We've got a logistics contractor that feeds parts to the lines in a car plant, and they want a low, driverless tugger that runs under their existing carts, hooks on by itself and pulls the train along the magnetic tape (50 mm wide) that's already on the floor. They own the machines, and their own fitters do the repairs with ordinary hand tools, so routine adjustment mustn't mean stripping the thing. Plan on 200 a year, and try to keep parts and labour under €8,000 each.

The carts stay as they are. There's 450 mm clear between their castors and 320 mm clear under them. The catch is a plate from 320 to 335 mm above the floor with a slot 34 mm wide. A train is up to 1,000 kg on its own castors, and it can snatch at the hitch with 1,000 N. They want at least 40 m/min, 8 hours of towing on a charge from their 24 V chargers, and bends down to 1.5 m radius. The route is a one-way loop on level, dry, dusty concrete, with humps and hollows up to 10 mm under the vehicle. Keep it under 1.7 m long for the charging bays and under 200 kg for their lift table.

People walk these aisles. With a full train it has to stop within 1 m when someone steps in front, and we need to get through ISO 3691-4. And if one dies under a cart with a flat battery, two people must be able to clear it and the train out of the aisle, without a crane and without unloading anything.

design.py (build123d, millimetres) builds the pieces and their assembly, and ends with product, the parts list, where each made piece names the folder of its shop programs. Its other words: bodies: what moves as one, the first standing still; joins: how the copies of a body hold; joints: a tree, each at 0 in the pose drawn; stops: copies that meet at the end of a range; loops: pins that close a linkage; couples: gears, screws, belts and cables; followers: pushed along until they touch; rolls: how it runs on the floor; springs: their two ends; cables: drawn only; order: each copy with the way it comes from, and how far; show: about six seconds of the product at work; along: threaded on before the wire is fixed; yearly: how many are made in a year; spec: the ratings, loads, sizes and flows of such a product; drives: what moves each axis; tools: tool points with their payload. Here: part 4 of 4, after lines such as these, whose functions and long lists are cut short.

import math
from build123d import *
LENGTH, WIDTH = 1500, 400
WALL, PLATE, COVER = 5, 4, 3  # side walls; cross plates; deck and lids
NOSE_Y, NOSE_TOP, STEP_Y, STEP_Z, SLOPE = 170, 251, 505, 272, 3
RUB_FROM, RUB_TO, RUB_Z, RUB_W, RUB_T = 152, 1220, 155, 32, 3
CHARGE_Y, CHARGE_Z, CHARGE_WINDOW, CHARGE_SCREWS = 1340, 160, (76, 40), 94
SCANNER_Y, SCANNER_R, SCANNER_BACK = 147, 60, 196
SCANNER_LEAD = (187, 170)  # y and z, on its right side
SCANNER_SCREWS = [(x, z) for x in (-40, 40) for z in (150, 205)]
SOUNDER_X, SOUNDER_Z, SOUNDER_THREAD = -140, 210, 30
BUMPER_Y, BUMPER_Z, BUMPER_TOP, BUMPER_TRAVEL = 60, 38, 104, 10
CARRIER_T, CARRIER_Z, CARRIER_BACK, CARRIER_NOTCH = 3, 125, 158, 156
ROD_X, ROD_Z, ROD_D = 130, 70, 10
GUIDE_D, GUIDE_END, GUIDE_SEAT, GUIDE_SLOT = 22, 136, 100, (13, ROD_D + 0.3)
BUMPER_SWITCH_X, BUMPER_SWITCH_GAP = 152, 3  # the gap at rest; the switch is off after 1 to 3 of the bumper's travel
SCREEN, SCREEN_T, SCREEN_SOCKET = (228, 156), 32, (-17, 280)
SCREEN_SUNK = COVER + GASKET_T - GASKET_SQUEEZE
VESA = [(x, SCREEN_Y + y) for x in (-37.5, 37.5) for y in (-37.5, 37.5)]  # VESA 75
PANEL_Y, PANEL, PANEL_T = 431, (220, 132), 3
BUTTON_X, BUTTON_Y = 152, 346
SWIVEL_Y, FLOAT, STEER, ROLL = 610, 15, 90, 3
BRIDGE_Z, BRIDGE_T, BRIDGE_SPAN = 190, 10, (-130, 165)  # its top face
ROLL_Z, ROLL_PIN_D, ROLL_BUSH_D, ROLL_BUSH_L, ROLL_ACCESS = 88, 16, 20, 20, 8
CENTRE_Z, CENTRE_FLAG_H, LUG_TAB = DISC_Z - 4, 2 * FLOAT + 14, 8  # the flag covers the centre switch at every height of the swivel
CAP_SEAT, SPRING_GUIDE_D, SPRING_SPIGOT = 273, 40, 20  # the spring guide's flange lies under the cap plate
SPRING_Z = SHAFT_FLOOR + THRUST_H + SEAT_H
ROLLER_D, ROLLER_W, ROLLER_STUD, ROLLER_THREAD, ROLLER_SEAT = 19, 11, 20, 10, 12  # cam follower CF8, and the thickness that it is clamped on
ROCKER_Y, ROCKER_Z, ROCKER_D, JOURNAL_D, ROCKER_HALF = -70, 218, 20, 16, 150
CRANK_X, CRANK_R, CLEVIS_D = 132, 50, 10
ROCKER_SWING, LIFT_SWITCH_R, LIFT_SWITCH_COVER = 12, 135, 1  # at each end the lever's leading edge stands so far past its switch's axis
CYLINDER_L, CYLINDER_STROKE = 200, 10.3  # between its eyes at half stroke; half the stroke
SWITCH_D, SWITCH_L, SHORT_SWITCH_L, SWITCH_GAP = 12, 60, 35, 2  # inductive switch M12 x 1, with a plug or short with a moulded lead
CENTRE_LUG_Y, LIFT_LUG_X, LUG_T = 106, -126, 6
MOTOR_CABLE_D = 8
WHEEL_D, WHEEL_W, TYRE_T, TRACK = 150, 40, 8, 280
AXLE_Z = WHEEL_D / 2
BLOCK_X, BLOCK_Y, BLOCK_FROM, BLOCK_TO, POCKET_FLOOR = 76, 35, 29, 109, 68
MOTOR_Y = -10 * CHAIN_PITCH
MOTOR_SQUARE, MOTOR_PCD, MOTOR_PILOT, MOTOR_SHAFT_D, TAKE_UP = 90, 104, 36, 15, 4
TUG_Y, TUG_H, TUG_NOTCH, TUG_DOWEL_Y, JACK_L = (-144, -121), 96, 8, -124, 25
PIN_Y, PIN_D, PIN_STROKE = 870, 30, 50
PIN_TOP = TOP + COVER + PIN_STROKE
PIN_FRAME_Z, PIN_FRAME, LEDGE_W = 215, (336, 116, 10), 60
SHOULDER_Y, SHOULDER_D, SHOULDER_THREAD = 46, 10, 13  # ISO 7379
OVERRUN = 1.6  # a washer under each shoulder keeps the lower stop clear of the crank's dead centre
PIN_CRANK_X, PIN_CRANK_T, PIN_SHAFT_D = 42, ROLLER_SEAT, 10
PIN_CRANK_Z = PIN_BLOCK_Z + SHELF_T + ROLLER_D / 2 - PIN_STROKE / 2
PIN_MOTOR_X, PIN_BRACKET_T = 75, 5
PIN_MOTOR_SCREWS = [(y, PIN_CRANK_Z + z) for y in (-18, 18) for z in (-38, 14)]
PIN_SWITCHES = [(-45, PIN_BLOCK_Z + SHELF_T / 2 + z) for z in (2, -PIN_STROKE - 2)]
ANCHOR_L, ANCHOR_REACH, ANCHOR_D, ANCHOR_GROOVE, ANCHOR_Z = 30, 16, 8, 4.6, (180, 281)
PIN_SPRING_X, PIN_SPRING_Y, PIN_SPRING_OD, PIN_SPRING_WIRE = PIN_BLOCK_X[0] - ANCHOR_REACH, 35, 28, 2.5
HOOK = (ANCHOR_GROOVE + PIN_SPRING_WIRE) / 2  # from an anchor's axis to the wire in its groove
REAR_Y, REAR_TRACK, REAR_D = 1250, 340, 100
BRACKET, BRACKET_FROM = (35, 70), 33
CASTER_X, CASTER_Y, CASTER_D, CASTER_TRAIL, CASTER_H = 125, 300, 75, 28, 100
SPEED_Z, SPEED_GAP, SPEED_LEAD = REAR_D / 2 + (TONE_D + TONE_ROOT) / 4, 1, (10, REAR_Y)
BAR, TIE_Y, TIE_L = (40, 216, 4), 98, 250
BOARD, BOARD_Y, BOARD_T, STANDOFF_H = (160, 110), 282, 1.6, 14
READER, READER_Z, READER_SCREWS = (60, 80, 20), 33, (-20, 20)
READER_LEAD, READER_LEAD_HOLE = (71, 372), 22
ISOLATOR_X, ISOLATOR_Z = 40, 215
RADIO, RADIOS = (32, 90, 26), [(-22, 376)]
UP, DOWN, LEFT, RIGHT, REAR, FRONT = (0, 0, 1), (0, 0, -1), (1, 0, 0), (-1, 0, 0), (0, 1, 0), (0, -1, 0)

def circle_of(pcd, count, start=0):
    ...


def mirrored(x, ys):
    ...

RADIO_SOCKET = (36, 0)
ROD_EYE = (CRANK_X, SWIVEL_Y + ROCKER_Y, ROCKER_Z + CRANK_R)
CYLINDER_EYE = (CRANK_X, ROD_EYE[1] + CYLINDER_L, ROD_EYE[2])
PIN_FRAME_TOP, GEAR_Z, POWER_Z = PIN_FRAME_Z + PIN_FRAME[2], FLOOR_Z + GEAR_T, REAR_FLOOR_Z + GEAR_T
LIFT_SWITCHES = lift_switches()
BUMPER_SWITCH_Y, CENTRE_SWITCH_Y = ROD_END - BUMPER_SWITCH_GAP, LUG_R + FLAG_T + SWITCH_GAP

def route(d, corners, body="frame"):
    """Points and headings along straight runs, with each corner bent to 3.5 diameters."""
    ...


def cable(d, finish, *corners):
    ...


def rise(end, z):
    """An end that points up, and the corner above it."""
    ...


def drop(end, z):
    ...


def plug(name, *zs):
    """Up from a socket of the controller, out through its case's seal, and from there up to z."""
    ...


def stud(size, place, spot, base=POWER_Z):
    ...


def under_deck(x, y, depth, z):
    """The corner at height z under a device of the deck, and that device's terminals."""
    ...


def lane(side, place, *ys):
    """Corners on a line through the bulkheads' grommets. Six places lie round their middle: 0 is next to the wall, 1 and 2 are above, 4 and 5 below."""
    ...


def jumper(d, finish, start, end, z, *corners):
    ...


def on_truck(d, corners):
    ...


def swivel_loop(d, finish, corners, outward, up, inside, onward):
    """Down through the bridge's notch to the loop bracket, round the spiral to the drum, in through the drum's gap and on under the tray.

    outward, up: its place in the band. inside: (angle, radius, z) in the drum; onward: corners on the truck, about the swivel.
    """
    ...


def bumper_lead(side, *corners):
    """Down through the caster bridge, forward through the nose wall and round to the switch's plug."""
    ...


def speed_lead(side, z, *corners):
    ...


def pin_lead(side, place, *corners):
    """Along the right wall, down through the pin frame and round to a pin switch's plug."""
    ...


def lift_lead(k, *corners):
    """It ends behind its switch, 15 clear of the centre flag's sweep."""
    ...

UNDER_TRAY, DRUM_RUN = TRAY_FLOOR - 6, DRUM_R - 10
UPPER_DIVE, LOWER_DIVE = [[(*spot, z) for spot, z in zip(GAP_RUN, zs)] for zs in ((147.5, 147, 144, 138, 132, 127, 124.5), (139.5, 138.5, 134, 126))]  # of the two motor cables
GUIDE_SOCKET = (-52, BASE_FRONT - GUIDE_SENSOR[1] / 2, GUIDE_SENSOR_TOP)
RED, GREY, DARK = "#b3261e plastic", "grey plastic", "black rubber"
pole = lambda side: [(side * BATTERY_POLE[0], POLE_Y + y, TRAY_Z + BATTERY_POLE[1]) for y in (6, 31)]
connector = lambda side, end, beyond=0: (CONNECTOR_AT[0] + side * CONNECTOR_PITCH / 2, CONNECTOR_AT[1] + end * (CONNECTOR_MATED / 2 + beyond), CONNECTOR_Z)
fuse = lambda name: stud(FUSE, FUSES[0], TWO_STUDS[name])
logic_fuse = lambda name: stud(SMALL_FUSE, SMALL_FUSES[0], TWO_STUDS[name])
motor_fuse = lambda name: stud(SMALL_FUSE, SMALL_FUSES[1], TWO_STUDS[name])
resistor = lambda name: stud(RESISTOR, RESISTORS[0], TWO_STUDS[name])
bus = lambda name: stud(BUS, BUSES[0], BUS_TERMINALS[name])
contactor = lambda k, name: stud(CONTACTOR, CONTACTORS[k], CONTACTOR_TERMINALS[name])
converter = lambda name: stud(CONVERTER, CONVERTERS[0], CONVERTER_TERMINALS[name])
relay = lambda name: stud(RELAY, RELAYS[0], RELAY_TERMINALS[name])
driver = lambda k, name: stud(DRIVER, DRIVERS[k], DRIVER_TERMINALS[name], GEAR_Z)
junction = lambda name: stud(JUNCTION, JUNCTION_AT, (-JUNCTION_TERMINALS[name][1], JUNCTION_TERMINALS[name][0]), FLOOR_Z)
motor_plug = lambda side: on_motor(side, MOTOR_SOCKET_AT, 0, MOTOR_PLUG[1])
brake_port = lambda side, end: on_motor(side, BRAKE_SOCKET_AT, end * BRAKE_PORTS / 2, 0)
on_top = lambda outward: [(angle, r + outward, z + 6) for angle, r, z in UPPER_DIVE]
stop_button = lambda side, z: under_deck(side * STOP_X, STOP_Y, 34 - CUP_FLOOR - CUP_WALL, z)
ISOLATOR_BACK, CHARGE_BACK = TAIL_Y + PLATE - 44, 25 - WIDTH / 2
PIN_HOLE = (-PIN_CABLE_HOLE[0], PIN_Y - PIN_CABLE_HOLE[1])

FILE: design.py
CYLINDER_GLAND = (CRANK_X + 18, CYLINDER_EYE[1] - 72, CYLINDER_EYE[2] - 36)

# Rails
#   Drive rail, 24 V, 20 A rated and 30 A peak, 6 mm2: battery - keyed plug - 40 A fuse - isolator - contactor 1 - contactor 2 - left wall -
#     both drivers; it returns by the negative bus. The charge socket lies across fuse and bus.
#     Contactor 1 closes 0.3 s before contactor 2, and charges the drivers' capacitors through the 4.7 ohm resistor with 6 A at most.
#     Towing 1,000 kg without a pause takes 298 W with the logic and the brakes; nine tenths of the battery's 2,690 Wh last 8.1 hours.
#   Logic rail, 24 V, 2 A of the converter's 5, 1 mm2: isolator - 7.5 A fuse - converter - controller board, which makes its own 5 V, and safety relay,
#     which feeds the scanner, its sensors and switches, the contactors' coils and the brakes.
#   Motor feed, 24 V, 3 A running and 4.9 A peak, 1 mm2: isolator - a 7.5 A fuse of its own - safety relay - a 10 A socket of the board; it returns by the negative bus.
#     One core goes through two contacts of the relay. Another passes them by, to the 10 A key switch held at "release", which draws the pin down and raises the drive after any stop.
# Loads and inputs
#   Each drive motor with its Hall sensors: its driver, by one hybrid cable through the swivel loop.
#   Both brakes: a cable of their own through the loop, with a contact of the safety relay in each of its two leads. They have no tie to the drivers' rail,
#   Pin motor (1 A) and lift cylinder (2 A): a bridge each on the board, on the motor feed. Lamp and sounder: the board's low-side switches.
#   Drivers, one after the other, screen, radio and tag reader: the board's RS-485 bus.
#   Guide sensor, through the swivel loop: an analogue input that a broken wire pulls out of range, an input for "on tape" and two outputs for the branch.
#   Pin, lift and centre switches and key switch: the board's 24 V inputs.
# Safety relay. No safety circuit touches the board; over their link the controller only asks to go or to creep, and is told to run or to slow down.
#   Stop buttons and bumper switches: two channels in series in the junction box. They switch off both drivers' torque (STO, two channels), the brakes'
#     current, both contactors and the motor feed at once, which stops the train from 0.785 m/s in 0.5 m. Only the start button resets it.
#   Contactors: each one's mirror contact is wired back, and the relay doesn't reset over one that has stuck.
#   Speed sensors on the rear wheels: the relay itself selects the scanner's field from their mean and their difference: 1 m ahead for towing, left or right.
#     It grants the narrow field, for going under a cart, only below 0.3 m/s. Over a field's speed, or with a sensor's two channels at odds, it stops as for a button.
#   Scanner: its two OSSDs. The controller brakes on a ramp that the relay watches; if the speed isn't falling within 0.2 s, STO and brakes follow,
#     0.75 m in all. It lets go again when the field is clear; the contactors stay closed meanwhile.
#   Charge socket: its pilot contact opens while a plug is in, and keeps the relay off.
cables = [
    # Drive rail
    *[cable(6, finish, *pole(side), connector(side, -1, 24), connector(side, -1)) for finish, side in ((RED, -1), (DARK, 1))],
    cable(6, RED, connector(-1, 1), *rise(connector(-1, 1, 24), 186), *drop(fuse("in"), 186)),
    cable(6, DARK, connector(1, 1), *rise(connector(1, 1, 24), 172), *drop(bus("in"), 172)),
    cable(6, RED, *rise(fuse("out"), ISOLATOR_Z), (ISOLATOR_X - 4, 1395, ISOLATOR_Z), (ISOLATOR_X - 4, ISOLATOR_BACK, ISOLATOR_Z)),
    cable(6, RED, (ISOLATOR_X + 4, ISOLATOR_BACK, ISOLATOR_Z), (ISOLATOR_X + 4, 1385, ISOLATOR_Z), *drop(contactor(0, "in"), ISOLATOR_Z)),
    jumper(6, RED, contactor(0, "out"), contactor(1, "in"), 209),
    jumper(3, RED, contactor(1, "in"), resistor("out"), 203),
    jumper(3, RED, resistor("in"), contactor(1, "out"), 200),
    cable(6, RED, *rise(contactor(1, "out"), 250), *lane(1, 5, 1261, 500), (176, 440, 205), *drop(driver(0, "plus"), 195)),
    cable(6, DARK, *rise(bus("out"), 258), *lane(1, 0, 1227, 550), (191, 477, 239), (180, 370, 200), *drop(driver(0, "minus"), 195)),
    jumper(6, RED, driver(0, "plus"), driver(1, "plus"), 198),
    jumper(6, DARK, driver(0, "minus"), driver(1, "minus"), 182),
    cable(6, RED, (CHARGE_BACK, CHARGE_Y - 25, CHARGE_Z), *rise((-150, CHARGE_Y - 25, CHARGE_Z), 205), (-50, 1320, 205), *drop(fuse("out"), 205)),
    cable(6, DARK, (CHARGE_BACK, CHARGE_Y - 15, CHARGE_Z), *rise((-145, CHARGE_Y - 15, CHARGE_Z), 222), *drop(bus("in"), 222)),
    # Logic rail, and the feed of the lift and pin motors
    jumper(6, RED, contactor(0, "in"), motor_fuse("in"), 208),
    jumper(6, RED, motor_fuse("in"), logic_fuse("in"), 202),
    jumper(3, RED, logic_fuse("out"), converter("plus"), 178),
    jumper(3, DARK, bus("middle"), converter("minus"), 175),
    jumper(4, GREY, converter("relay"), relay("supply"), 236),
    cable(5, GREY, *rise(converter("out"), 245), *lane(1, 4, 1205, 500), (110, 450, 215), *plug("supply", 205)[::-1]),
    jumper(3, RED, motor_fuse("out"), relay("feed in"), 236),
    jumper(3, DARK, bus("middle"), relay("return"), 236),
    cable(5, GREY, *rise(relay("feed"), 256), *lane(1, 3, 1195, 541), (70, 440, 242), *plug("feed")[::-1]),
    # Safety relay
    jumper(4, GREY, relay("first coil"), contactor(0, "coil"), 250),
    jumper(4, GREY, relay("first mirror"), contactor(0, "mirror"), 258),
    jumper(4, GREY, relay("second coil"), contactor(1, "coil"), 272),
    jumper(4, GREY, relay("second mirror"), contactor(1, "mirror"), 280),
    cable(4, GREY, (CHARGE_BACK, CHARGE_Y + 20, CHARGE_Z), *rise((-158, CHARGE_Y + 20, CHARGE_Z), 236), *drop(relay("pilot"), 236)),
    speed_lead(1, 235, *drop(relay("left speed"), 236)),
    speed_lead(-1, 243, *drop(relay("right speed"), 244)),
    cable(5, GREY, *rise(relay("scanner"), 250), *lane(-1, 0, 1260, 549), (-188, 440, 220), (-180, 260, 183), (-108, *SCANNER_LEAD), (-SCANNER_R, *SCANNER_LEAD)),
    cable(4, GREY, *rise(relay("sto"), 250), *lane(-1, 5, 1230, 500), (-176, 440, 208), *drop(driver(1, "sto"), 190)),
    jumper(4, GREY, driver(1, "sto on"), driver(0, "sto"), 201),
    cable(5, GREY, *rise(relay("link"), 262), *lane(-1, 1, 1280, 559), (-182, 490, 252), (-168, 420, 226), *plug("link", 210)[::-1]),
    cable(5, GREY, *rise(relay("stops"), 270), *lane(1, 1, 1215, 557), (186, 495, 255), (186, 420, 228), (180, 270, 210), *drop(junction("relay"), 190)),
    bumper_lead(1, *rise(junction("left bumper"), 160)),
    bumper_lead(-1, *rise(junction("right bumper"), 178), (85, 218, 178), (-100, 218, 179)),
    cable(4, GREY, *rise(junction("left stop"), 192), (160, 300, 190), *stop_button(1, 194)),
    cable(4, GREY, *rise(junction("right stop"), 188), (-90, 350, 205), *stop_button(-1, 198)),
    cable(4, GREY, *rise(junction("start"), 200), (80, 248, 182), *under_deck(-BUTTON_X, BUTTON_Y, 36, 202)),
    # Controller. The deck's leads are 200 longer than drawn, so that it can be lifted and unplugged
    cable(4, GREY, *plug("screen", 193), *under_deck(*SCREEN_SOCKET, SCREEN_SUNK + SCREEN_T, 191)),
    cable(5, GREY, *plug("key", 200), *under_deck(BUTTON_X, BUTTON_Y, 36, 203)),
    cable(4, GREY, *plug("lamp"), (-10, 405, 199), *under_deck(0, PANEL_Y, 30 - PANEL_T, 215)),
    cable(4, GREY, *plug("sounder", 205), (SOUNDER_X, 235, SOUNDER_Z), (SOUNDER_X, NOSE_Y + 30, SOUNDER_Z)),
    cable(4, GREY, *plug("drivers", 186), *drop(driver(0, "bus"), 186)),
    jumper(4, GREY, driver(0, "bus on"), driver(1, "bus"), 174),
    cable(4, GREY, *plug("radio", 190), *drop(stud(RADIO, RADIOS[0], RADIO_SOCKET, GEAR_Z), 190)),
    cable(4, GREY, *plug("reader", 190), *drop((*READER_LEAD, READER_Z + 10), 190), (0, READER_LEAD[1], READER_Z + 10), (0, CASTER_Y + READER[1] / 2, READER_Z + 10)),
    lift_lead(0, *plug("lift up", 205), (-189, 396, 190), (-188, 750, 216)),
    lift_lead(1, *plug("lift down", 195), (-180, 392, 188), (-182, 741, 209)),
    cable(4, GREY, *plug("centre", 200), (-182, 396, 206), (-179, 785, 216), (0, 782, CENTRE_Z), (0, SWIVEL_Y + CENTRE_SWITCH_Y + SWITCH_L, CENTRE_Z)),
    {"d": 5, "finish": DARK, "through": route(5, [*plug("cylinder"), (40, 400, 192), (186, 450, 195), (186, 600, 215), (184, *CYLINDER_GLAND[1:])])
     + [["cylinder", list(CYLINDER_GLAND), list(RIGHT)]]},
    cable(5, DARK, *plug("pin motor", 216), (-110, 460, 226), *lane(-1, 4, 505, 835), *drop((PIN_HOLE[0], PIN_HOLE[1] - 4, 170), 251), (-150, PIN_Y, 130),
          (-150, PIN_Y, 80), (-PIN_MOTOR_X - 39, PIN_Y, 80)),
    pin_lead(1, 2, *plug("pin up"), (-20, 418, 221), (-110, 480, 255), *lane(-1, 2, 510)),
    pin_lead(-1, 3, *plug("pin down"), (-40, 407, 224), (-110, 475, 240), *lane(-1, 3, 510)),
    # Swivel loop
    swivel_loop(MOTOR_CABLE_D, DARK, [*rise(driver(0, "motor"), 205), (110, 440, 205), (61, 522, 203)], 0, 12, UPPER_DIVE, drop(motor_plug(1), UNDER_TRAY)),
    swivel_loop(MOTOR_CABLE_D, DARK, [*rise(driver(1, "motor"), 209), (85, 418, 218), (61, 527, 183)], 0, 4, LOWER_DIVE, drop(motor_plug(-1), UNDER_TRAY)),
    swivel_loop(4, GREY, [*rise(relay("brakes"), 277), *lane(1, 2, 1195, 505), (65, 514, 214)], -2, 18, on_top(-2) + [(-60, 44, 130), (-90, 44, 127)],
          [(-70, -53, 126), *drop(brake_port(1, -1), 124)]),
    swivel_loop(4, GREY, [*plug("guide"), (-20, 420, 205), (37, 514, 209)], 2, 18, on_top(2) + [(-58, 48, 130)], [(-57, -90, 124), *drop(GUIDE_SOCKET, 124)]),
    {"d": 4, "finish": GREY, "through": on_truck(4, [*rise(brake_port(1, 1), 119), (-66, 42, 116), (66, 42, 116), *drop(brake_port(-1, 1), 120)])},
]

# ---------------------------------------------------------------- The product

def copies(name, first, last=None):
    """copies(name, count), or copies(name, first, last)."""
    return [f"{name}-{k}" for k in (range(1, first + 1) if last is None else range(first, last + 1))]


def one(*names, number=1):
    return [f"{name}-{number}" for name in names]


def made(material, finish, *names):
    return {name: {"folder": name.lower().replace(" ", "_"), "material": material, "finish": finish} for name in names}


def standard(size, *names, **more):
    return {name: {"bought": size, **more} for name in names}


def unit(name, finish, grams, threads=(), **more):
    return {"bought": name, "finish": finish, "grams": grams, **({"threads": list(threads)} if threads else {}), **more}


def thread(d, pitch, start, end, male=True):
    return {"male": male, "d": d, "pitch": pitch, "from": list(start), "to": list(end)}


def put(names, way=None, travel=40, **more):
    return {"put": names if isinstance(names, list) else [names], **({"from": list(way), "travel": travel} if way else {}), **more}


def group(name, *steps):
    return {"group": name, "steps": list(steps)}


def joins(kind, first, *others):
    return [[first, other, kind] for other in others]


def hinge(name, fixed, moves, at, axis, **more):
    return {"name": name, "type": "hinge", "on": fixed, "moves": moves, "at": list(at), "axis": list(axis), **more}


def slide(name, fixed, moves, at, axis, reach, **more):
    return {"name": name, "type": "slide", "on": fixed, "moves": moves, "at": list(at), "axis": list(axis), "range": list(reach), **more}


STEEL, YELLOW, BLACK, ZINC = "mild steel S235", "#d9a514 paint", "#1c1c1e paint", "zinc steel"
HANDS = ((1, "left", 1), (2, "right", -1))  # copy number, name, side
GEARMOTOR = "brushless gear motor 24 V 200 W 3000 rpm, 90 frame, 30:1 gearbox, Hall sensors, latching plug, 0.65 Nm spring brake 24 V 7 W"
PIN_GEARMOTOR = "worm gear motor 24 V 25 W 20 rpm 5 Nm"
ACTUATOR = "self-locking linear actuator 24 V 2000 N, 25 stroke, 7 mm/s, with manual override"
SCANNER = "safety laser scanner 24 V 4 W, 3 m field, four field sets by two input pairs, two OSSD outputs, moulded lead"
TOUCH_PANEL = "7 inch touch panel 24 V 5 W, RS-485, VESA 75"
CASTER = "swivel castor 75 x 32 polyurethane, plate 95 x 70, 200 kg"
SB50 = "keyed two-pole battery plug and socket SB50, 50 A"
PANEL_THREAD = [thread(22, 1, (0, 0, 0), (0, 0, -14))]
SWITCH_THREAD = [thread(SWITCH_D, 1, (0, 0, 0), (0, 0, SWITCH_L))]
CROSS_PLATES = one("Nose wall", "Front bulkhead", "Tail plate", "Caster bridge", "Drive bridge", "Rear floor", "Shelf", "Battery tray") + copies("Bulkhead", 2)

pieces = {
    **made(STEEL, YELLOW, "Right wall", "Left wall", "Nose wall", "Scanner niche", "Shelf", "Brow", "Brow ear", "Front bulkhead", "Bulkhead", "Tail plate", "Caster bridge",
           "Drive bridge", "Cylinder lug", "Lift switch lug", "Centre switch lug", "Pin ledge", "Rear floor", "Lid rail", "Deck rail", "Bumper guide",
           "Battery tray", "Battery frame", "Cable eye", "Front lid", "Deck", "Stop cup", "Scanner bracket"),
    **made(STEEL, BLACK, "Screen well", "Scanner pad", "Battery bar", "Chain guard", "Cable tray", "Loop drum", "Front traction weight", "Rear traction weight"),
    **made(STEEL, "#8b8d90 paint", "Bumper carrier"),
    **made(STEEL, ZINC, "Bumper flag", "Clamp strip", "Motor mount", "Retainer", "Lift disc", "Centre flag", "Cap plate", "Pin frame", "Pin block", "Pin crank",
           "Pin motor bracket", "Spring bracket", "Rocker block", "Loop bracket", "Chain tug", "Tone ring"),
    **made("structural steel S355", ZINC, "Rocker shaft", "Rocker arm", "Rocker crank", "Hand lever"),
    **made("steel C45", "blackened steel", "Bearing block", "Swivel sleeve", "Swivel shaft", "Spacer", "Bearing spacer", "Spring seat", "Pin guide"),
    **made("steel C45", ZINC, "Post", "Spring guide", "Spring cap"),
    **made("alloy steel 42CrMo4", "blackened steel", "Half shaft", "Hub", "Roll pin", "Stub axle", "Clevis pin"),
    **made("bearing steel 100Cr6", "steel", "Tow pin"),
    **made("alloy steel 42CrMo4", ZINC, "Bumper rod"),
    **made("cast iron", "dark grey paint", "Drive wheel", "Rear wheel"),
    **made("TPU", "#4a2a20 plastic", "Drive tyre", "Rear tyre"),
    **made("aluminium 5052-H32", "aluminium", "Drive base", "Control plate", "Power plate", "Case lid"),
    **made("aluminium 5052-H32", YELLOW, "Rear lid"),
    **made("aluminium 6061-T6", "aluminium", "Rear bracket", "Dust cap"),
    **made("aluminium 5052-H32", "#4b4c48 paint", "Rub strip"),
    **made("acetal (POM)", "black plastic", "Reader post", "Tray liner"),
    **made("PETG", "grey plastic", "Board case"),
    **made("PC", "#2b3133 plastic", "Dark panel"),
    **made("rubber EPDM", "#8e8f91 rubber", "Bumper rubber"),
    **made("rubber EPDM", "black rubber", "Bumper cap", "Steering buffer", "Cable seal"),
    **made("foam", "black rubber", "Screen gasket", "Case gasket"),
    **made("spring steel", "blackened steel", "Suspension spring", "Pin spring", "Bumper spring"),
    **made("FR4", "green", "Controller board"),

    **standard("ISO10642 M5x10", "Lid screw", "Deck screw"),
    **standard("ISO10642 M4x8", "Strip screw", "Socket screw", finish="blackened steel"),
    **standard("ISO10642 M3x6", "Well screw", finish="blackened steel"),
    **standard("ISO10642 M3x8", "Ring screw"),
    **standard("ISO10642 M4x12", "Rod screw"),
    **standard("ISO10642 M8x50", "Cap plate screw"),
    **standard("ISO7380 M3x6", "Panel screw", finish="blackened steel"),
    **standard("ISO7380 M4x8", "Screen screw"),
    **standard("ISO7380 M4x10", "Guard screw", "Flag screw"),
    **standard("ISO7380 M4x20", "Sensor screw"),
    **standard("ISO7380 M5x12", "Scanner screw"),
    **standard("ISO7380 M5x16", "Bumper screw"),
    **standard("ISO7380 M6x12", "Base screw"),
    **standard("ISO7380 M8x16", "End screw"),
    **standard("ISO7380 M8x20", "Mount screw"),
    **standard("ISO7380 M8x25", "Post screw"),
    **standard("ISO7380 M8x30", "Motor screw"),
    **standard("ISO4762 M3x8", "Board screw"),
    **standard("ISO4762 M3x20", "Connector screw"),
    **standard("ISO4762 M4x8", "Unit screw"),
    **standard("ISO4762 M4x12", "Loop screw", "Pin motor screw"),
    **standard("ISO4762 M4x16", "Disc screw"),
    **standard("ISO4762 M4x60", "Case screw"),
    **standard("ISO4762 M5x10", "Plate screw"),
    **standard("ISO4762 M5x16", "Pad screw"),
    **standard("ISO4762 M5x20", "Cap screw"),
    **standard("ISO4762 M5x75", "Reader screw"),
    **standard("ISO4762 M6x16", "Bracket screw"),
    **standard("ISO4762 M6x20", "Wheel screw", "Flange screw"),
    **standard(f"ROD M6x{TIE_L}", "Tie rod"),
    **standard("ISO7040 M6", "Tie nut"),
    **standard("ISO4762 M8x12", "Caster screw"),
    **standard("ISO4762 M8x20", "Sleeve screw", "Frame screw", "Rear screw"),
    **standard("ISO4762 M8x55", "Block screw"),
    **standard("ISO4762 M8x80", "Weight screw"),
    **standard("ISO4026 M5x10", "Crank screw"),

    **standard(f"ISO4026 M5x{JACK_L}", "Jack screw"),
    **standard("ISO4026 M6x8", "Roll set screw", "Sprocket screw"),
    **standard("ISO4026 M8x10", "Pin set screw"),
    **standard("ISO4032 M8", "Follower nut"),
    **standard("ISO7089 M8", "Shoulder washer"),
    **standard("ISO4035 M12x1", "Switch nut"),
    **standard("ISO2338 5x14", "Tug dowel"),
    **standard("ISO2338 5x16", "Dowel"),
    **standard("DIN6799 8", "Rod clip", "Clevis clip"),
    **standard("DIN6799 12", "Roll clip"),
    **standard("BEARING 6204", "Inner ring", "Outer ring"),
    **standard(f"STANDOFF M3x{STANDOFF_H}", "Standoff"),
    "Axle key": unit("parallel key DIN 6885 A 6 x 6 x 56", "steel", 15),
    "Motor key": unit("parallel key DIN 6885 A 5 x 5 x 18", "steel", 3),
    "Wheel sprocket": unit("sprocket 06B-1, 18 teeth, 18 wide, finish-bored 20 with keyway", "blackened steel", 160),
    "Motor sprocket": unit("sprocket 06B-1, 18 teeth, 18 wide, finish-bored 15 with keyway and set screw hole", "blackened steel", 180, [thread(6, 1, (0, 19, 5.5), (0, MOTOR_SHAFT_D / 2, 5.5), False)]),
    "Chain": unit("roller chain 06B-1, 38 links", "steel", 150),
    "Roll bush": unit("sintered bronze bush 16 x 20 x 20", "bronze", 16, material="sintered bronze"),
    "Rocker bush": unit("flanged sintered bronze bush 16 x 20 x 22", "bronze", 20, material="sintered bronze"),
    "Swivel bush": unit("PTFE-lined steel-backed plain bush 50 x 55 x 20", "bronze", 62),
    "Pin bush": unit("PTFE-lined steel-backed plain bush 30 x 34 x 25", "bronze", 38),
    "Pin wiper": unit("steel-cased thin-lip rod wiper 30 x 38 x 5", "steel", 6),  # its lip, which drags with about 10 N, is not drawn
    "Shaft wiper": unit("steel-cased rod wiper 50 x 60 x 5", "steel", 12),  # its rubber lip is not drawn
    "Ferrule": unit("steel spacer sleeve 5.3 x 8 x 5", ZINC, 1),
    "Thrust bearing": unit("thrust ball bearing 51103", "steel", 25),
    "Cam follower": unit("cam follower CF8, roller 19 x 11, stud M8", "steel", 29, [thread(8, 1.25, (0, 0, ROLLER_THREAD - ROLLER_STUD), (0, 0, -ROLLER_STUD))]),
    "Shoulder screw": unit("shoulder screw ISO 7379 10 x 70 M8", "blackened steel", 56, [thread(8, 1.25, (0, 0, 0), (0, 0, -SHOULDER_THREAD))]),
    "Guide screw": unit("pan head screw with shoulder DIN 923 M8 x 8", ZINC, 14, [thread(8, 1.25, (0, 0, 0), (0, 0, -11))]),
    "Cable tie": unit("cable tie 4.8 x 120", "black plastic", 1, material="PA6"),
    "Spring anchor": unit(f"spring anchor post {ANCHOR_D} x {ANCHOR_L}, M5, grooved for the loop", ZINC, 12, [thread(5, 0.8, (0, 0, 0), (0, 0, -5))]),
    "Grommet": unit("rubber grommet 22 x 28 for 4 mm plate", "black rubber", 3, material="rubber EPDM"),
    "Bridge grommet": unit("rubber grommet 14 x 18 for 8 mm plate", "black rubber", 2, material="rubber EPDM"),
    "Floor grommet": unit("rubber grommet 14 x 18 for 6 mm plate", "black rubber", 2, material="rubber EPDM"),
    "Niche grommet": unit("rubber grommet 6 x 18 for 3 mm plate", "black rubber", 2, material="rubber EPDM"),
    "Pin grommet": unit("rubber grommet 14 x 18 for 10 mm plate", "black rubber", 2, material="rubber EPDM"),
    "Reader grommet": unit("rubber grommet 14 x 22 for 5 mm plate", "black rubber", 3, material="rubber EPDM"),
    "Panel nut": unit("panel nut M22 x 1", "black plastic", 3, [thread(22, 1, (0, 0, 0), (0, 0, 5), False)]),
    "Sounder nut": unit("panel nut M30 x 1.5", "black plastic", 4, [thread(SOUNDER_THREAD, 1.5, (0, 0, 0), (0, 0, 5), False)]),

    "Reducer": unit(GEARMOTOR, "aluminium", 1500, [thread(8, 1.25, (x, y, 0), (x, y, -16), False) for x, y in circle_of(MOTOR_PCD, 4, 45)]),
    "Drive motor": unit(GEARMOTOR, BLACK, 2000),
    "Motor plug": unit(GEARMOTOR, "grey plastic", 15),
    "Brake": unit(GEARMOTOR, "dark grey paint", 600),
    "Motor shaft": unit(GEARMOTOR, "steel", 100),
    "Pin motor": unit(PIN_GEARMOTOR, ZINC, 640, [thread(4, 0.7, (y, z - PIN_CRANK_Z, 0), (y, z - PIN_CRANK_Z, -9), False) for y, z in PIN_MOTOR_SCREWS]),
    "Pin motor shaft": unit(PIN_GEARMOTOR, "steel", 35),
    "Lift cylinder": unit(ACTUATOR, "aluminium", 850),
    "Cylinder rod": unit(ACTUATOR, "stainless steel", 180),
    "Caster plate": unit(CASTER, ZINC, 330),
    "Caster fork": unit(CASTER, ZINC, 240),
    "Caster wheel": unit(CASTER, "#4a2a20 plastic", 220),
    "Scanner": unit(SCANNER, "#e0ac18 paint", 700, [thread(5, 0.8, (x, SCANNER_BACK, z), (x, SCANNER_BACK - 10, z), False) for x, z in SCANNER_SCREWS]),
    "Scanner window": unit(SCANNER, "#121014 plastic", 90),
    "Scanner display": unit(SCANNER, "#16180f plastic", 10),
    "Screen": unit(TOUCH_PANEL, "#7d8794 plastic", 500, [thread(4, 0.7, (x, y, 0), (x, y, 8), False) for x, y in VESA]),
    "Screen glass": unit(TOUCH_PANEL, "#66788a plastic", 50),
    "Status lamp": unit("green LED dome lamp 24 V 2 W, 22 mm mounting", "#3cf08c plastic", 40, PANEL_THREAD),
    "Stop button": unit("emergency stop button 22 mm, two NC contacts 24 V 3 A", "#a5231b plastic", 45, PANEL_THREAD),
    "Start button": unit("start and reset push button 22 mm, 24 V 3 A", "white plastic", 25, PANEL_THREAD),
    "Key switch": unit("key switch 22 mm, off - run - release with spring return, 24 V 10 A", "chrome", 45, PANEL_THREAD),
    "Sounder": unit("panel sounder 24 V 1 W, M30", "black plastic", 40, [thread(SOUNDER_THREAD, 1.5, (0, 0, 0), (0, 0, -14))]),
    "Isolator": unit("battery isolator switch 48 V 100 A, 22 mm mounting", "#a5231b plastic", 140, PANEL_THREAD),
    "Charge socket": unit("keyed charge socket 24 V 50 A with flap and pilot contact", "#4b4f48 plastic", 110),
    "Bumper switch": unit("inductive safety switch M12 x 1, 24 V, on from 0.5 to 4 mm, off beyond 6, two channels for wiring in series", "chrome", 30, SWITCH_THREAD),
    **{name: unit("inductive proximity switch M12 x 1, 24 V PNP", "chrome", 30, SWITCH_THREAD) for name in ("Centre switch", "Pin switch")},
    "Lift switch": unit("short inductive proximity switch M12 x 1, 24 V PNP, with moulded lead", "chrome", 20, [thread(SWITCH_D, 1, (0, 0, 0), (0, 0, SHORT_SWITCH_L))]),
    "Speed sensor": unit("gear-tooth speed sensor M12 x 1, 24 V, two channels in quadrature, from standstill", "chrome", 30, SWITCH_THREAD),
    "Guide sensor": unit("magnetic tape guide sensor 24 V 1 W, 0.5 to 4.5 V track output, on-tape output, two branch inputs", "#28508c paint", 150),
    "Tag reader": unit("RFID tag reader 24 V 1 W, RS-485", "black plastic", 130),
    "Battery": unit("lithium iron phosphate battery 25.6 V 105 Ah, with BMS protection and thermistor", "#2a2c30 paint", 21000),
    "Pole boot": unit("rubber boot for a battery pole", "black rubber", 3, material="rubber EPDM"),
    "Battery connector": unit(SB50, "#a5231b plastic", 45),
    "Battery plug": unit(SB50, "#a5231b plastic", 45),  # on the battery's leads; it pulls out forward by hand
    "Main fuse": unit("fuse 40 A 32 V in a covered holder", "black plastic", 60),
    **{name: unit("fuse 7.5 A 32 V in a covered holder", "black plastic", 25) for name in ("Logic fuse", "Motor fuse")},
    "Precharge resistor": unit("aluminium-housed resistor 4.7 ohm 50 W", "aluminium", 35),
    "Junction box": unit("sealed junction box IP67 with six ports, 24 V 2 A", "black plastic", 50),
    "Negative bus": unit("bus bar with three studs, 100 A", "black plastic", 70),
    "Contactor": unit("DC contactor 80 A, coil 24 V 4 W, with mirror contact", "#303236 plastic", 330),
    "Converter": unit("DC converter 18 to 36 V in, 24 V 5 A out", "aluminium", 260),
    "Safety relay": unit("configurable safety relay 24 V 6 W, PL d, with speed and ramp monitor for two encoders, feedback inputs, eight safe outputs and four force-guided 6 A contacts",
                         "#e8c51c plastic", 480),
    "Driver": unit("brushless motor driver 24 V, 15 A rated, 30 A peak, RS-485, two-channel safe torque off (STO)", "#26282c paint", 380),
    "Radio": unit("Wi-Fi serial radio 24 V 2 W with stub antenna", "#50545a paint", 150),
}

for name, spots in {
    "Nose wall": [((x, z, 0), (x, z, PLATE)) for x, z in mirrored(BUMPER_SWITCH_X, [ROD_Z])],
    "Rear bracket": [((-BRACKET[0] / 2, 0, SPEED_Z), (BRACKET[0] / 2, 0, SPEED_Z))],
    "Lift switch lug": [((y, z, 0), (y, z, LUG_T)) for y, z in LIFT_SWITCHES],
    "Centre switch lug": [((0, CENTRE_Z - BRIDGE_Z, 0), (0, CENTRE_Z - BRIDGE_Z, LUG_T))],
    "Pin motor bracket": [((PIN_MOTOR_X - PIN_BRACKET_T, y, z), (PIN_MOTOR_X, y, z)) for y, z in PIN_SWITCHES],
}.items():
    pieces[name]["threads"] = [thread(SWITCH_D, 1, *ends, False) for ends in spots]

bodies = {
    "frame": one("Right wall"),
    "bumper": one("Bumper carrier", "Bumper rubber", "Clamp strip") + copies("Bumper screw", 5) + copies("Ferrule", 5)
    + [c for name in ("Bumper cap", "Bumper rod", "Rod screw", "Rod clip", "Bumper flag", "Flag screw") for c in copies(name, 2)],
    "swivel shaft": one("Swivel shaft", "Roll pin", "Roll set screw", "Lift disc", "Centre flag", "Thrust bearing", "Spring seat") + copies("Roll clip", 2) + copies("Disc screw", 6),
    "truck": one("Bearing block", "Drive base", "Guide sensor", "Cable tray", "Loop drum", "Tray liner") + copies("Mount screw", 8)
    + [c for name in ("Outer ring", "Dowel", "Motor screw", "Guide screw", "Guard screw", "Base screw") for c in copies(name, 4)]
    + [c for name in ("Roll bush", "Motor mount", "Reducer", "Drive motor", "Motor plug", "Brake", "Chain", "Chain tug", "Tug dowel", "Jack screw", "Chain guard",
                      "Sensor screw", "Cable tie") for c in copies(name, 2)],
    "rocker": one("Rocker shaft", "Rocker crank", "Hand lever") + copies("Rocker arm", 2) + copies("Cam follower", 2) + copies("Follower nut", 2),
    "cylinder": one("Lift cylinder") + one("Clevis pin", "Clevis clip", number=2),
    "cylinder rod": one("Cylinder rod", "Clevis pin", "Clevis clip"),
    "pin": one("Tow pin", "Pin block", "Pin set screw") + copies("Shoulder washer", 2) + copies("Shoulder screw", 2) + copies("Spring anchor", 2),
    "pin crank": one("Pin motor shaft", "Pin crank", "Crank screw") + one("Cam follower", "Follower nut", number=3),
}
joints = [
    # The wheels steer it by their difference in speed. Its slide has a hard stop below only; the upper end is as far as the rocker lifts
    {"name": "swivel", "type": "turn-slide", "on": "frame", "moves": "swivel shaft", "at": [0, SWIVEL_Y, BRIDGE_Z], "axis": list(UP),
     "range": {"slide": [-FLOAT, FLOAT], "turn": [-STEER, STEER]}},
    hinge("axle roll", "swivel shaft", "truck", (0, SWIVEL_Y, ROLL_Z), REAR, range=[-ROLL, ROLL], holds_by="load", after={"lift": CYLINDER_STROKE}),
    hinge("rocker", "frame", "rocker", (0, SWIVEL_Y + ROCKER_Y, ROCKER_Z), LEFT, range=[-ROCKER_SWING, ROCKER_SWING]),
    hinge("cylinder swing", "frame", "cylinder", CYLINDER_EYE, LEFT, range=[-1, 1]),
    slide("lift", "cylinder", "cylinder rod", ROD_EYE, FRONT, (-CYLINDER_STROKE, CYLINDER_STROKE)),  # the two lift switches end it
    hinge("pin crank", "frame", "pin crank", (-PIN_CRANK_X, PIN_Y, PIN_CRANK_Z), LEFT),
    slide("tow pin", "frame", "pin", (0, PIN_Y, PIN_FRAME_Z), UP, (-PIN_STROKE - OVERRUN, 0)),
    slide("bumper", "frame", "bumper", (ROD_X, GUIDE_SEAT, ROD_Z), REAR, (0, BUMPER_TRAVEL)),  # hit at one end it also rocks in its slots
]
couples, drives, wheels = [], [], []
for k, hand, side in HANDS:
    bodies[f"{hand} wheel"] = (one("Half shaft", "Bearing spacer", "Spacer", "Axle key", "Wheel sprocket", "Hub", "Retainer", "End screw", "Drive wheel", "Drive tyre", "Dust cap", number=k)
                               + copies("Inner ring", 2 * k - 1, 2 * k) + copies("Wheel screw", 6 * k - 5, 6 * k))
    bodies[f"{hand} motor"] = one("Motor shaft", "Motor key", "Motor sprocket", "Sprocket screw", number=k)
    bodies[f"{hand} rear wheel"] = one("Rear wheel", "Rear tyre", "Tone ring", number=k) + copies("Outer ring", 2 * k + 3, 2 * k + 4) + copies("Ring screw", 3 * k - 2, 3 * k)
    bodies[f"{hand} caster"], bodies[f"{hand} caster wheel"] = one("Caster fork", number=k), one("Caster wheel", number=k)
    joints += [
        hinge(f"{hand} wheel", "truck", f"{hand} wheel", (side * TRACK / 2, SWIVEL_Y, AXLE_Z), LEFT),
        hinge(f"{hand} motor", "truck", f"{hand} motor", (side * BLOCK_X, SWIVEL_Y + side * MOTOR_Y, AXLE_Z), LEFT),
        hinge(f"{hand} rear wheel", "frame", f"{hand} rear wheel", (side * REAR_TRACK / 2, REAR_Y, REAR_D / 2), LEFT),
        hinge(f"{hand} caster", "frame", f"{hand} caster", (side * CASTER_X, CASTER_Y, CASTER_H), UP),
        hinge(f"{hand} caster wheel", f"{hand} caster", f"{hand} caster wheel", (side * CASTER_X, CASTER_Y + CASTER_TRAIL, CASTER_D / 2), LEFT),
    ]
    couples.append({"follows": f"{hand} motor", "drive": f"{hand} wheel", "between": one("Motor sprocket", "Wheel sprocket", number=k), "belt": f"Chain-{k}"})
    # 0.64 Nm x 30 x 0.85, and half as much again at the driver's current limit
    drives.append({"joint": f"{hand} wheel", "by": one("Reducer", "Motor shaft", number=k), "rated": 16, "peak": 24, "speed": 600, "brake": True})
    wheels += [[f"{hand} wheel", f"Drive tyre-{k}"], [f"{hand} rear wheel", f"Rear tyre-{k}"], [f"{hand} caster wheel", f"Caster wheel-{k}"]]

# Welds are MIG fillets. Every set screw, and every screw and nut on the bumper, the truck, the rocker and the pin unit, goes in with threadlocker;
all_joins = [
    *joins("weld", "Right wall-1", *CROSS_PLATES, *one("Brow ear", "Pin ledge", "Lid rail", "Deck rail", number=2), *copies("Cable eye", 3, 4)),
    *joins("weld", "Left wall-1", *CROSS_PLATES, *one("Brow ear", "Pin ledge", "Lid rail", "Deck rail"), *copies("Cable eye", 2)),
    *joins("weld", "Shelf-1", "Nose wall-1", *copies("Bumper guide", 2)),
    *joins("weld", "Caster bridge-1", *one("Nose wall", "Front bulkhead")),
    *joins("weld", "Scanner niche-1", *one("Nose wall", "Caster bridge")),
    *joins("weld", "Brow-1", *copies("Brow ear", 2)),
    *joins("weld", "Tail plate-1", "Rear floor-1"),
    *joins("weld", "Drive bridge-1", *one("Cylinder lug", "Lift switch lug", "Centre switch lug")),
    *joins("weld", "Deck-1", *copies("Stop cup", 2)),
    *joins("weld", "Rocker shaft-1", *copies("Rocker arm", 2), *one("Rocker crank", "Hand lever")),
    *joins("glue", "Bumper rubber-1", *copies("Bumper cap", 2)),
    *joins("glue", "Screen-1", "Screen glass-1", "Screen gasket-1"),  # the glass comes bonded in; the gasket is self-adhesive
    *joins("weld", "Battery tray-1", "Battery frame-1"),
    *joins("weld", "Lift disc-1", "Centre flag-1"),
    *joins("weld", "Cable tray-1", "Loop drum-1"),
    *joins("tie", "Loop drum-1", *copies("Cable tie", 2)),
    *joins("tie", "Loop bracket-1", *copies("Cable tie", 3, 4)),
    *joins("glue", "Board case-1", "Control plate-1"),  # silicone sealant
    *joins("press", "Cap plate-1", "Spring guide-1"),
    *joins("press", "Swivel sleeve-1", *copies("Swivel bush", 2), "Shaft wiper-1"),
    *joins("press", "Pin guide-1", *copies("Pin bush", 2), "Pin wiper-1"),
    *joins("press", "Bearing block-1", *copies("Dowel", 4), *copies("Roll bush", 2)),
    *joins("press", "Battery-1", *copies("Pole boot", 2)),
    *joins("press", "Control plate-1", *copies("Standoff", 6)),  # self-clinching: the plate flows into a groove under each head
]
for k, hand, side in HANDS:
    all_joins += [
        *joins("overmould", f"Drive tyre-{k}", f"Drive wheel-{k}"), *joins("overmould", f"Rear tyre-{k}", f"Rear wheel-{k}"),
        *joins("press", f"Half shaft-{k}", *copies("Inner ring", 2 * k - 1, 2 * k)), *joins("press", f"Rear wheel-{k}", *copies("Outer ring", 2 * k + 3, 2 * k + 4)),
        *joins("glue", f"Half shaft-{k}", f"End screw-{k}"), *joins("glue", f"Stub axle-{k}", f"End screw-{k + 2}"),  # threadlocker
        *joins("press", f"Rear bracket-{k}", *copies("Dowel", 2 * k + 3, 2 * k + 4)), *joins("press", f"Motor mount-{k}", f"Tug dowel-{k}"),
        *joins("press", f"Hub-{k}", f"Dust cap-{k}"), *joins("press", f"Post-{k}", f"Steering buffer-{k}"), *joins("press", f"Rocker block-{k}", f"Rocker bush-{k}"),
    ]


def bearing(k):
    return one("Inner ring", "Outer ring", number=k)


def drive_side(k, side):
    out, back = (side, 0, 0), (-side, 0, 0)
    two = lambda name: copies(name, 2 * k - 1, 2 * k)
    return [
        group(f"axle {k}", put(f"Half shaft-{k}"), put(bearing(2 * k - 1), out, 125), put(f"Bearing spacer-{k}", out, 110), put(bearing(2 * k), out, 95)),
        group(f"mount {k}", put(f"Motor mount-{k}"), put(f"Tug dowel-{k}", out, 15)),
        put(f"@axle {k}", out, 60), put(two("Dowel"), out, 20), put(f"@mount {k}", out, 80), put(copies("Mount screw", 4 * k - 3, 4 * k), out, 25),
        put(one("Reducer", "Drive motor", "Motor plug", "Brake", "Motor shaft", number=k), back, 220), put(two("Guide screw"), out, 25),
        put(f"Chain tug-{k}", out, 40), put(two("Motor screw"), out, 35), put(f"Jack screw-{k}", (0, -side, 0), 25),
    ]


def wheel_side(k, side):
    out = (side, 0, 0)
    return [
        put(f"Spacer-{k}", out, 80), put(one("Axle key", "Motor key", number=k), UP, 60), put(one("Wheel sprocket", "Motor sprocket", number=k), out, 70),
        put(f"Sprocket screw-{k}", UP, 50), put(f"Chain-{k}", in_place="wound"),  # laid on and closed with a connecting link
        put(f"Hub-{k}", out, 50), put(f"Retainer-{k}", out, 15), put(f"End screw-{k}", out, 25),
        group(f"drive wheel {k}", put(f"Drive wheel-{k}"), put(f"Drive tyre-{k}", in_place="poured")),
        put(f"@drive wheel {k}", out, 45), put(copies("Wheel screw", 6 * k - 5, 6 * k), out, 30), put(f"Dust cap-{k}", out, 20),
    ]


def rear_side(k, side):
    out, back = (side, 0, 0), (-side, 0, 0)
    return [
        group(f"rear wheel {k}", put(f"Rear wheel-{k}"), put(f"Rear tyre-{k}", in_place="poured"), put(bearing(2 * k + 3), out, 20), put(f"Spacer-{2 * k + 1}", back, 30),
              put(bearing(2 * k + 4), back, 20), put(f"Tone ring-{k}", back, 10), put(copies("Ring screw", 3 * k - 2, 3 * k), back, 12),
              put(f"Stub axle-{k}", out, 90), put(f"Spacer-{2 * k + 2}", back, 50), put(f"Rear bracket-{k}", back, 45),
              put(f"Retainer-{k + 2}", back, 10), put(f"End screw-{k + 2}", back, 25), put(copies("Dowel", 2 * k + 3, 2 * k + 4), UP, 15),
              put(f"Speed sensor-{k}", back, 45), put(f"Switch nut-{k + 7}", back, 25)),
        put(f"@rear wheel {k}", DOWN, 90), put(copies("Rear screw", 4 * k - 3, 4 * k), UP, 25),
        put(one("Caster plate", "Caster fork", "Caster wheel", number=k), DOWN, 80), put(copies("Caster screw", 4 * k - 3, 4 * k), DOWN, 20),
    ]


DECK_UP = (0, -math.sin(math.radians(SLOPE)), math.cos(math.radians(SLOPE)))
DECK_DOWN = tuple(-v for v in DECK_UP)
order = [
    put("Right wall-1"), put(one("Lid rail", "Deck rail", "Brow ear", "Pin ledge", number=2) + copies("Cable eye", 3, 4), LEFT),
    group("drive bridge", put("Drive bridge-1"), put(one("Cylinder lug", "Lift switch lug", "Centre switch lug"), UP, 20)),
    group("shelf", put("Shelf-1"), put(copies("Bumper guide", 2), FRONT, 70)),
    group("nose", put("Nose wall-1"), put("@shelf", FRONT, 10), put("Caster bridge-1", REAR, 10), put("Scanner niche-1", REAR, 10), put("Front bulkhead-1", REAR, 10)),
    group("tray", put("Battery tray-1"), put("Battery frame-1", UP)),
    put("@drive bridge", LEFT), put("@nose", LEFT), put("@tray", LEFT), put(one("Tail plate") + copies("Bulkhead", 2), LEFT, 80), put("Rear floor-1", LEFT),
    group("left wall", put("Left wall-1"), put(one("Lid rail", "Deck rail", "Brow ear", "Pin ledge") + copies("Cable eye", 2), RIGHT)),
    put("@left wall", LEFT, 80), put("Brow-1", FRONT), put(copies("Grommet", 10), FRONT, 10),
    put(copies("Bridge grommet", 2) + one("Floor grommet"), UP, 15), put("Niche grommet-1", RIGHT, 10),
    put("Loop bracket-1", UP, 40), put(copies("Loop screw", 2), UP, 15),

    group("sleeve", put("Swivel sleeve-1"), put("Swivel bush-1", DOWN, 30), put("Swivel bush-2", UP, 25), put("Shaft wiper-1", DOWN, 10)),
    put("@sleeve", UP, 160), put(copies("Sleeve screw", 6), UP, 25),
    put(copies("Post", 2), UP, 110), put(copies("Post screw", 2), DOWN, 30), put(copies("Steering buffer", 2), UP, 110),
    put(copies("Lift switch", 2), LEFT, 25), put(copies("Switch nut", 3, 4), LEFT, 50), put("Centre switch-1", FRONT, 50), put("Switch nut-5", REAR, 42),
    group("rocker", put("Rocker shaft-1"), put("Rocker arm-1", LEFT, 130), put("Rocker arm-2", RIGHT, 130), put("Rocker crank-1", LEFT, 50), put("Hand lever-1", RIGHT, 50),
          *[step for k, hand, side in HANDS for step in (
              put(f"Cam follower-{k}", (-side, 0, 0), 25), put(f"Follower nut-{k}", (side, 0, 0), 15),
              group(f"rocker block {k}", put(f"Rocker block-{k}"), put(f"Rocker bush-{k}", (-side, 0, 0), 25)), put(f"@rocker block {k}", (side, 0, 0), 25))]),
    put("@rocker", UP, 110), put(copies("Block screw", 4), UP, 60),
    group("drive unit", put("Bearing block-1"),
          put("Roll bush-1", FRONT, 25), put("Roll bush-2", REAR, 25), put("Swivel shaft-1", UP, 45), put("Roll pin-1", FRONT, 85), put(copies("Roll clip", 2), UP, 20),
          put("Roll set screw-1", DOWN, 55),
          *drive_side(1, 1), *drive_side(2, -1), *wheel_side(1, 1), *wheel_side(2, -1),
          put(copies("Chain guard", 2), UP, 60), group("cable tray", put("Cable tray-1"), put("Loop drum-1", UP, 10)), put("@cable tray", UP, 115),
          put("Tray liner-1", UP, 115), put(copies("Guard screw", 4), UP, 15), put(copies("Cable tie", 2), in_place="tied"),
          put("Drive base-1", DOWN), put(copies("Base screw", 4), DOWN, 15), put("Guide sensor-1", FRONT, 15), put(copies("Sensor screw", 2), FRONT, 25)),
    put("@drive unit", DOWN, 220), put(copies("Cable tie", 3, 4), in_place="tied"),
    group("lift disc", put("Lift disc-1"), put("Centre flag-1", REAR, 10)), put("@lift disc", UP, 80), put(copies("Disc screw", 6), UP, 20),
    put("Thrust bearing-1", UP, 175), put("Spring seat-1", UP, 170), put("Suspension spring-1", UP, 160),
    group("cap", put("Cap plate-1"), put("Spring guide-1", DOWN, 12), put("Spring cap-1", UP, 10), put(copies("Cap screw", 4), UP, 25)),
    put("@cap", UP, 70), put(copies("Cap plate screw", 2), UP, 55),
    put(one("Lift cylinder", "Cylinder rod"), UP, 90), put(copies("Clevis pin", 2), RIGHT, 30), put(copies("Clevis clip", 2), UP, 15),

    group("pin unit", put("Pin frame-1"),
          group("pin guide", put("Pin guide-1"), put("Pin bush-1", DOWN, 30), put("Pin bush-2", UP, 35), put("Pin wiper-1", UP, 10)),
          put("@pin guide", UP, 25), put(copies("Flange screw", 4), UP, 25),
          group("pin", put("Pin block-1"), put("Tow pin-1", UP, 35), put("Pin set screw-1", LEFT, 15), put(copies("Shoulder washer", 2), UP, 10)),
          put("@pin", DOWN, 145), put("Spring bracket-1", UP, 20), put(copies("Bracket screw", 2), UP, 20),
          put(copies("Pin spring", 2), UP, 115), put(copies("Spring anchor", 2), LEFT, 36), put(copies("Spring anchor", 3, 4), RIGHT, 36), put(copies("Shoulder screw", 2), UP, 40),
          group("pin drive", put("Pin motor bracket-1"), put(one("Pin motor", "Pin motor shaft"), RIGHT, 40), put(copies("Pin motor screw", 4), LEFT, 15),
                group("pin crank", put("Pin crank-1"), put("Cam follower-3", LEFT, 25), put("Follower nut-3", RIGHT, 10)),
                put("@pin crank", LEFT, 15), put("Crank screw-1", DOWN, 15)),
          put("@pin drive", RIGHT, 40), put(copies("Bracket screw", 3, 4), DOWN, 20),
          put(copies("Pin switch", 2), RIGHT, 40), put(copies("Switch nut", 6, 7), RIGHT, 32), put("Pin grommet-1", UP, 15)),
    put("@pin unit", UP, 240), put(copies("Frame screw", 4), UP, 25),

    put("Scanner pad-1", FRONT, 60),
    group("scanner", put("Scanner bracket-1"), put(one("Scanner", "Scanner window", "Scanner display"), FRONT, 20), put(copies("Scanner screw", 4), REAR, 15)),
    put("@scanner", FRONT, 150), put(copies("Pad screw", 4), DOWN, 20),
    put("Sounder-1", FRONT, 35), put("Sounder nut-1", REAR, 30), put(copies("Bumper switch", 2), REAR, 55), put(copies("Switch nut", 2), FRONT, 50),
    group("bumper", put("Bumper carrier-1"), put(copies("Bumper rod", 2), REAR, 10), put(copies("Rod screw", 2), FRONT, 15), put(copies("Ferrule", 5), FRONT, 10), put("Bumper rubber-1", FRONT, 10),
          put("Clamp strip-1", LEFT, 390), put(copies("Bumper screw", 5), REAR, 20), put("Bumper cap-1", LEFT, 10), put("Bumper cap-2", RIGHT, 10), put(copies("Bumper spring", 2), REAR, 125)),
    put("@bumper", FRONT, 120), put(copies("Rod clip", 2), DOWN, 15), put(copies("Bumper flag", 2), REAR, 10), put(copies("Flag screw", 2), REAR, 15),
    put(one("Front traction weight", "Rear traction weight"), DOWN, 75), put(copies("Weight screw", 2), REAR, 85),
    *rear_side(1, 1), *rear_side(2, -1),
    put(copies("Reader post", 2), DOWN), put("Tag reader-1", DOWN), put(copies("Reader screw", 2), DOWN, 80),

    group("control gear", put("Control plate-1"), put(copies("Standoff", 6), DOWN, 15), put("Reader grommet-1", UP, 10), put(copies("Driver", 2) + one("Radio", "Controller board"), UP, 20),
          put(copies("Unit screw", 19, 24) + copies("Board screw", 6), UP, 12), put("Board case-1", UP, 20), put(copies("Cable seal", 3), UP, 20)),
    put("@control gear", UP, 190), put("Junction box-1", UP, 40), put(copies("Unit screw", 25, 26), UP, 12),
    put("Case gasket-1", UP, 10), put("Case lid-1", UP, 10), put(copies("Case screw", 4), UP, 65),
    group("power gear", put("Power plate-1"),
          put(copies("Contactor", 2) + one("Main fuse", "Logic fuse", "Motor fuse", "Precharge resistor", "Negative bus", "Converter", "Safety relay"), UP, 20),
          put(copies("Unit screw", 18), UP, 12)),
    put("@power gear", UP, 190), put(copies("Plate screw", 8), UP, 12),
    put(one("Battery connector", "Battery plug"), UP, 190), put(copies("Connector screw", 2), UP, 25),
    put("Isolator-1", REAR, 50), put("Panel nut-6", FRONT, 45), put("Charge socket-1", RIGHT, 30), put(copies("Socket screw", 2), RIGHT, 12),
    put("Battery-1", UP, 260), put("Battery bar-1", UP, 40), put(copies("Tie rod", 2), UP, 250),
    put(copies("Tie nut", 2), DOWN, 15), put(copies("Tie nut", 3, 4), UP, 20), put(copies("Pole boot", 2), REAR, 15),

    group("deck", put("Deck-1"), put(copies("Stop cup", 2), DECK_DOWN, 10),
          group("screen", put("Screen well-1"), put(one("Screen", "Screen glass"), DECK_UP), put(copies("Screen screw", 4), DECK_DOWN, 12), put("Screen gasket-1", DECK_UP, 12)),
          put("@screen", DECK_DOWN, 10), put(copies("Well screw", 4), DECK_UP, 12), put("Dark panel-1", DECK_UP, 10), put(copies("Panel screw", 4), DECK_UP, 10),
          put(one("Status lamp", "Start button", "Key switch") + copies("Stop button", 2), DECK_UP, 65), put(copies("Panel nut", 5), DECK_DOWN, 40)),
    put("@deck", UP, 100), put(copies("Deck screw", 6), DECK_UP, 15),
    put("Front lid-1", UP, 65), put("Rear lid-1", UP, 10), put(copies("Lid screw", 14), UP, 15),
    put("Rub strip-1", LEFT, 10), put("Rub strip-2", RIGHT, 10), put(copies("Strip screw", 6), LEFT, 12), put(copies("Strip screw", 7, 12), RIGHT, 12),
]

product = {
    "name": "Low tunnel tugger AGV",
    "yearly": 200,
    "pieces": pieces,
    "bodies": bodies,
    "joins": all_joins,
    "joints": joints,
    "stops": [
        {"joint": "swivel.slide", "at": -FLOAT, "between": ["Lift disc-1", "Swivel sleeve-1"]},
        {"joint": "swivel.turn", "at": STEER, "between": ["Lift disc-1", "Steering buffer-2"]},
        {"joint": "swivel.turn", "at": -STEER, "between": ["Lift disc-1", "Steering buffer-1"]},
        {"joint": "axle roll", "at": ROLL, "between": ["Bearing block-1", "Swivel shaft-1"]},
        {"joint": "axle roll", "at": -ROLL, "between": ["Bearing block-1", "Swivel shaft-1"]},
        {"joint": "tow pin", "at": 0, "between": ["Pin block-1", "Pin guide-1"]},
        {"joint": "tow pin", "at": -PIN_STROKE - OVERRUN, "between": ["Shoulder screw-1", "Pin frame-1"]},
        {"joint": "bumper", "at": 0, "between": ["Rod clip-1", "Bumper guide-1"]},
        {"joint": "bumper", "at": BUMPER_TRAVEL, "between": ["Bumper carrier-1", "Bumper guide-1"]},
    ],
    "loops": [{"between": ["cylinder rod", "rocker"], "at": list(ROD_EYE), "axis": list(LEFT)}],
    "couples": couples,
    "followers": [
        {"joint": "tow pin", "between": ["Pin block-1", "Cam follower-3"], "toward": 1},
        {"joint": "swivel.slide", "between": ["Lift disc-1", "Cam follower-1"], "toward": -1},
    ],
    "springs": [
        {"copy": "Suspension spring-1", "from": ["swivel shaft", [0, SWIVEL_Y, SPRING_Z]], "to": ["frame", [0, SWIVEL_Y, CAP_SEAT]]},
        *[{"copy": f"Pin spring-{k}", "from": ["pin", [-PIN_SPRING_X, PIN_Y - side * PIN_SPRING_Y, ANCHOR_Z[0] - HOOK]],
           "to": ["frame", [-PIN_SPRING_X, PIN_Y - side * PIN_SPRING_Y, ANCHOR_Z[1] + HOOK]]} for k, hand, side in HANDS],
        *[{"copy": f"Bumper spring-{k}", "from": ["bumper", [side * ROD_X, BUMPER_Y + CARRIER_T, ROD_Z]], "to": ["frame", [side * ROD_X, GUIDE_SEAT, ROD_Z]]} for k, hand, side in HANDS],
    ],
    "drives": drives + [  # these two have no brake of their own: their screw and worm lock themselves
        {"joint": "lift", "by": ["Lift cylinder-1", "Cylinder rod-1"], "rated": 2000, "peak": 2500, "speed": 7, "brake": True},
        {"joint": "pin crank", "by": ["Pin motor-1", "Pin motor shaft-1"], "rated": 5, "peak": 9, "speed": 120, "brake": True},
    ],
    "tools": [{"on": "Tow pin-1", "at": [0, PIN_Y, PIN_TOP], "payload_kg": 0}],  # it carries nothing; it pulls 1,000 kg on the carts' own castors
    "rolls": {"along": list(FRONT), "wheels": wheels},
    "cables": cables,
    "order": order,
    "show": [
        {"move": {"pin crank": 180, "lift": CYLINDER_STROKE}, "seconds": 1},
        {"move": {"lift": 0}, "seconds": 0.6},
        {"move": {"roll": 500}, "seconds": 1.4},
        {"move": {"pin crank": 360}, "seconds": 1},
        {"move": {"roll": 900, "swivel.turn": 30}, "seconds": 1},
        {"move": {"roll": 1300, "swivel.turn": -30}, "seconds": 1},
        {"move": {"roll": 1500, "swivel.turn": 0}, "seconds": 0.6},
    ],
    "spec": {"size": [LENGTH, WIDTH + 2 * RUB_T, PIN_TOP], "grams": 150000, "volts": 24, "run_hours": 8,  # the mass is an estimate
             "loads": [{"on": "Tow pin-1", "newtons": 1000, "way": list(REAR), "at": [0, PIN_Y, PIN_TOP - 15]}]},  # the train's snatch
}
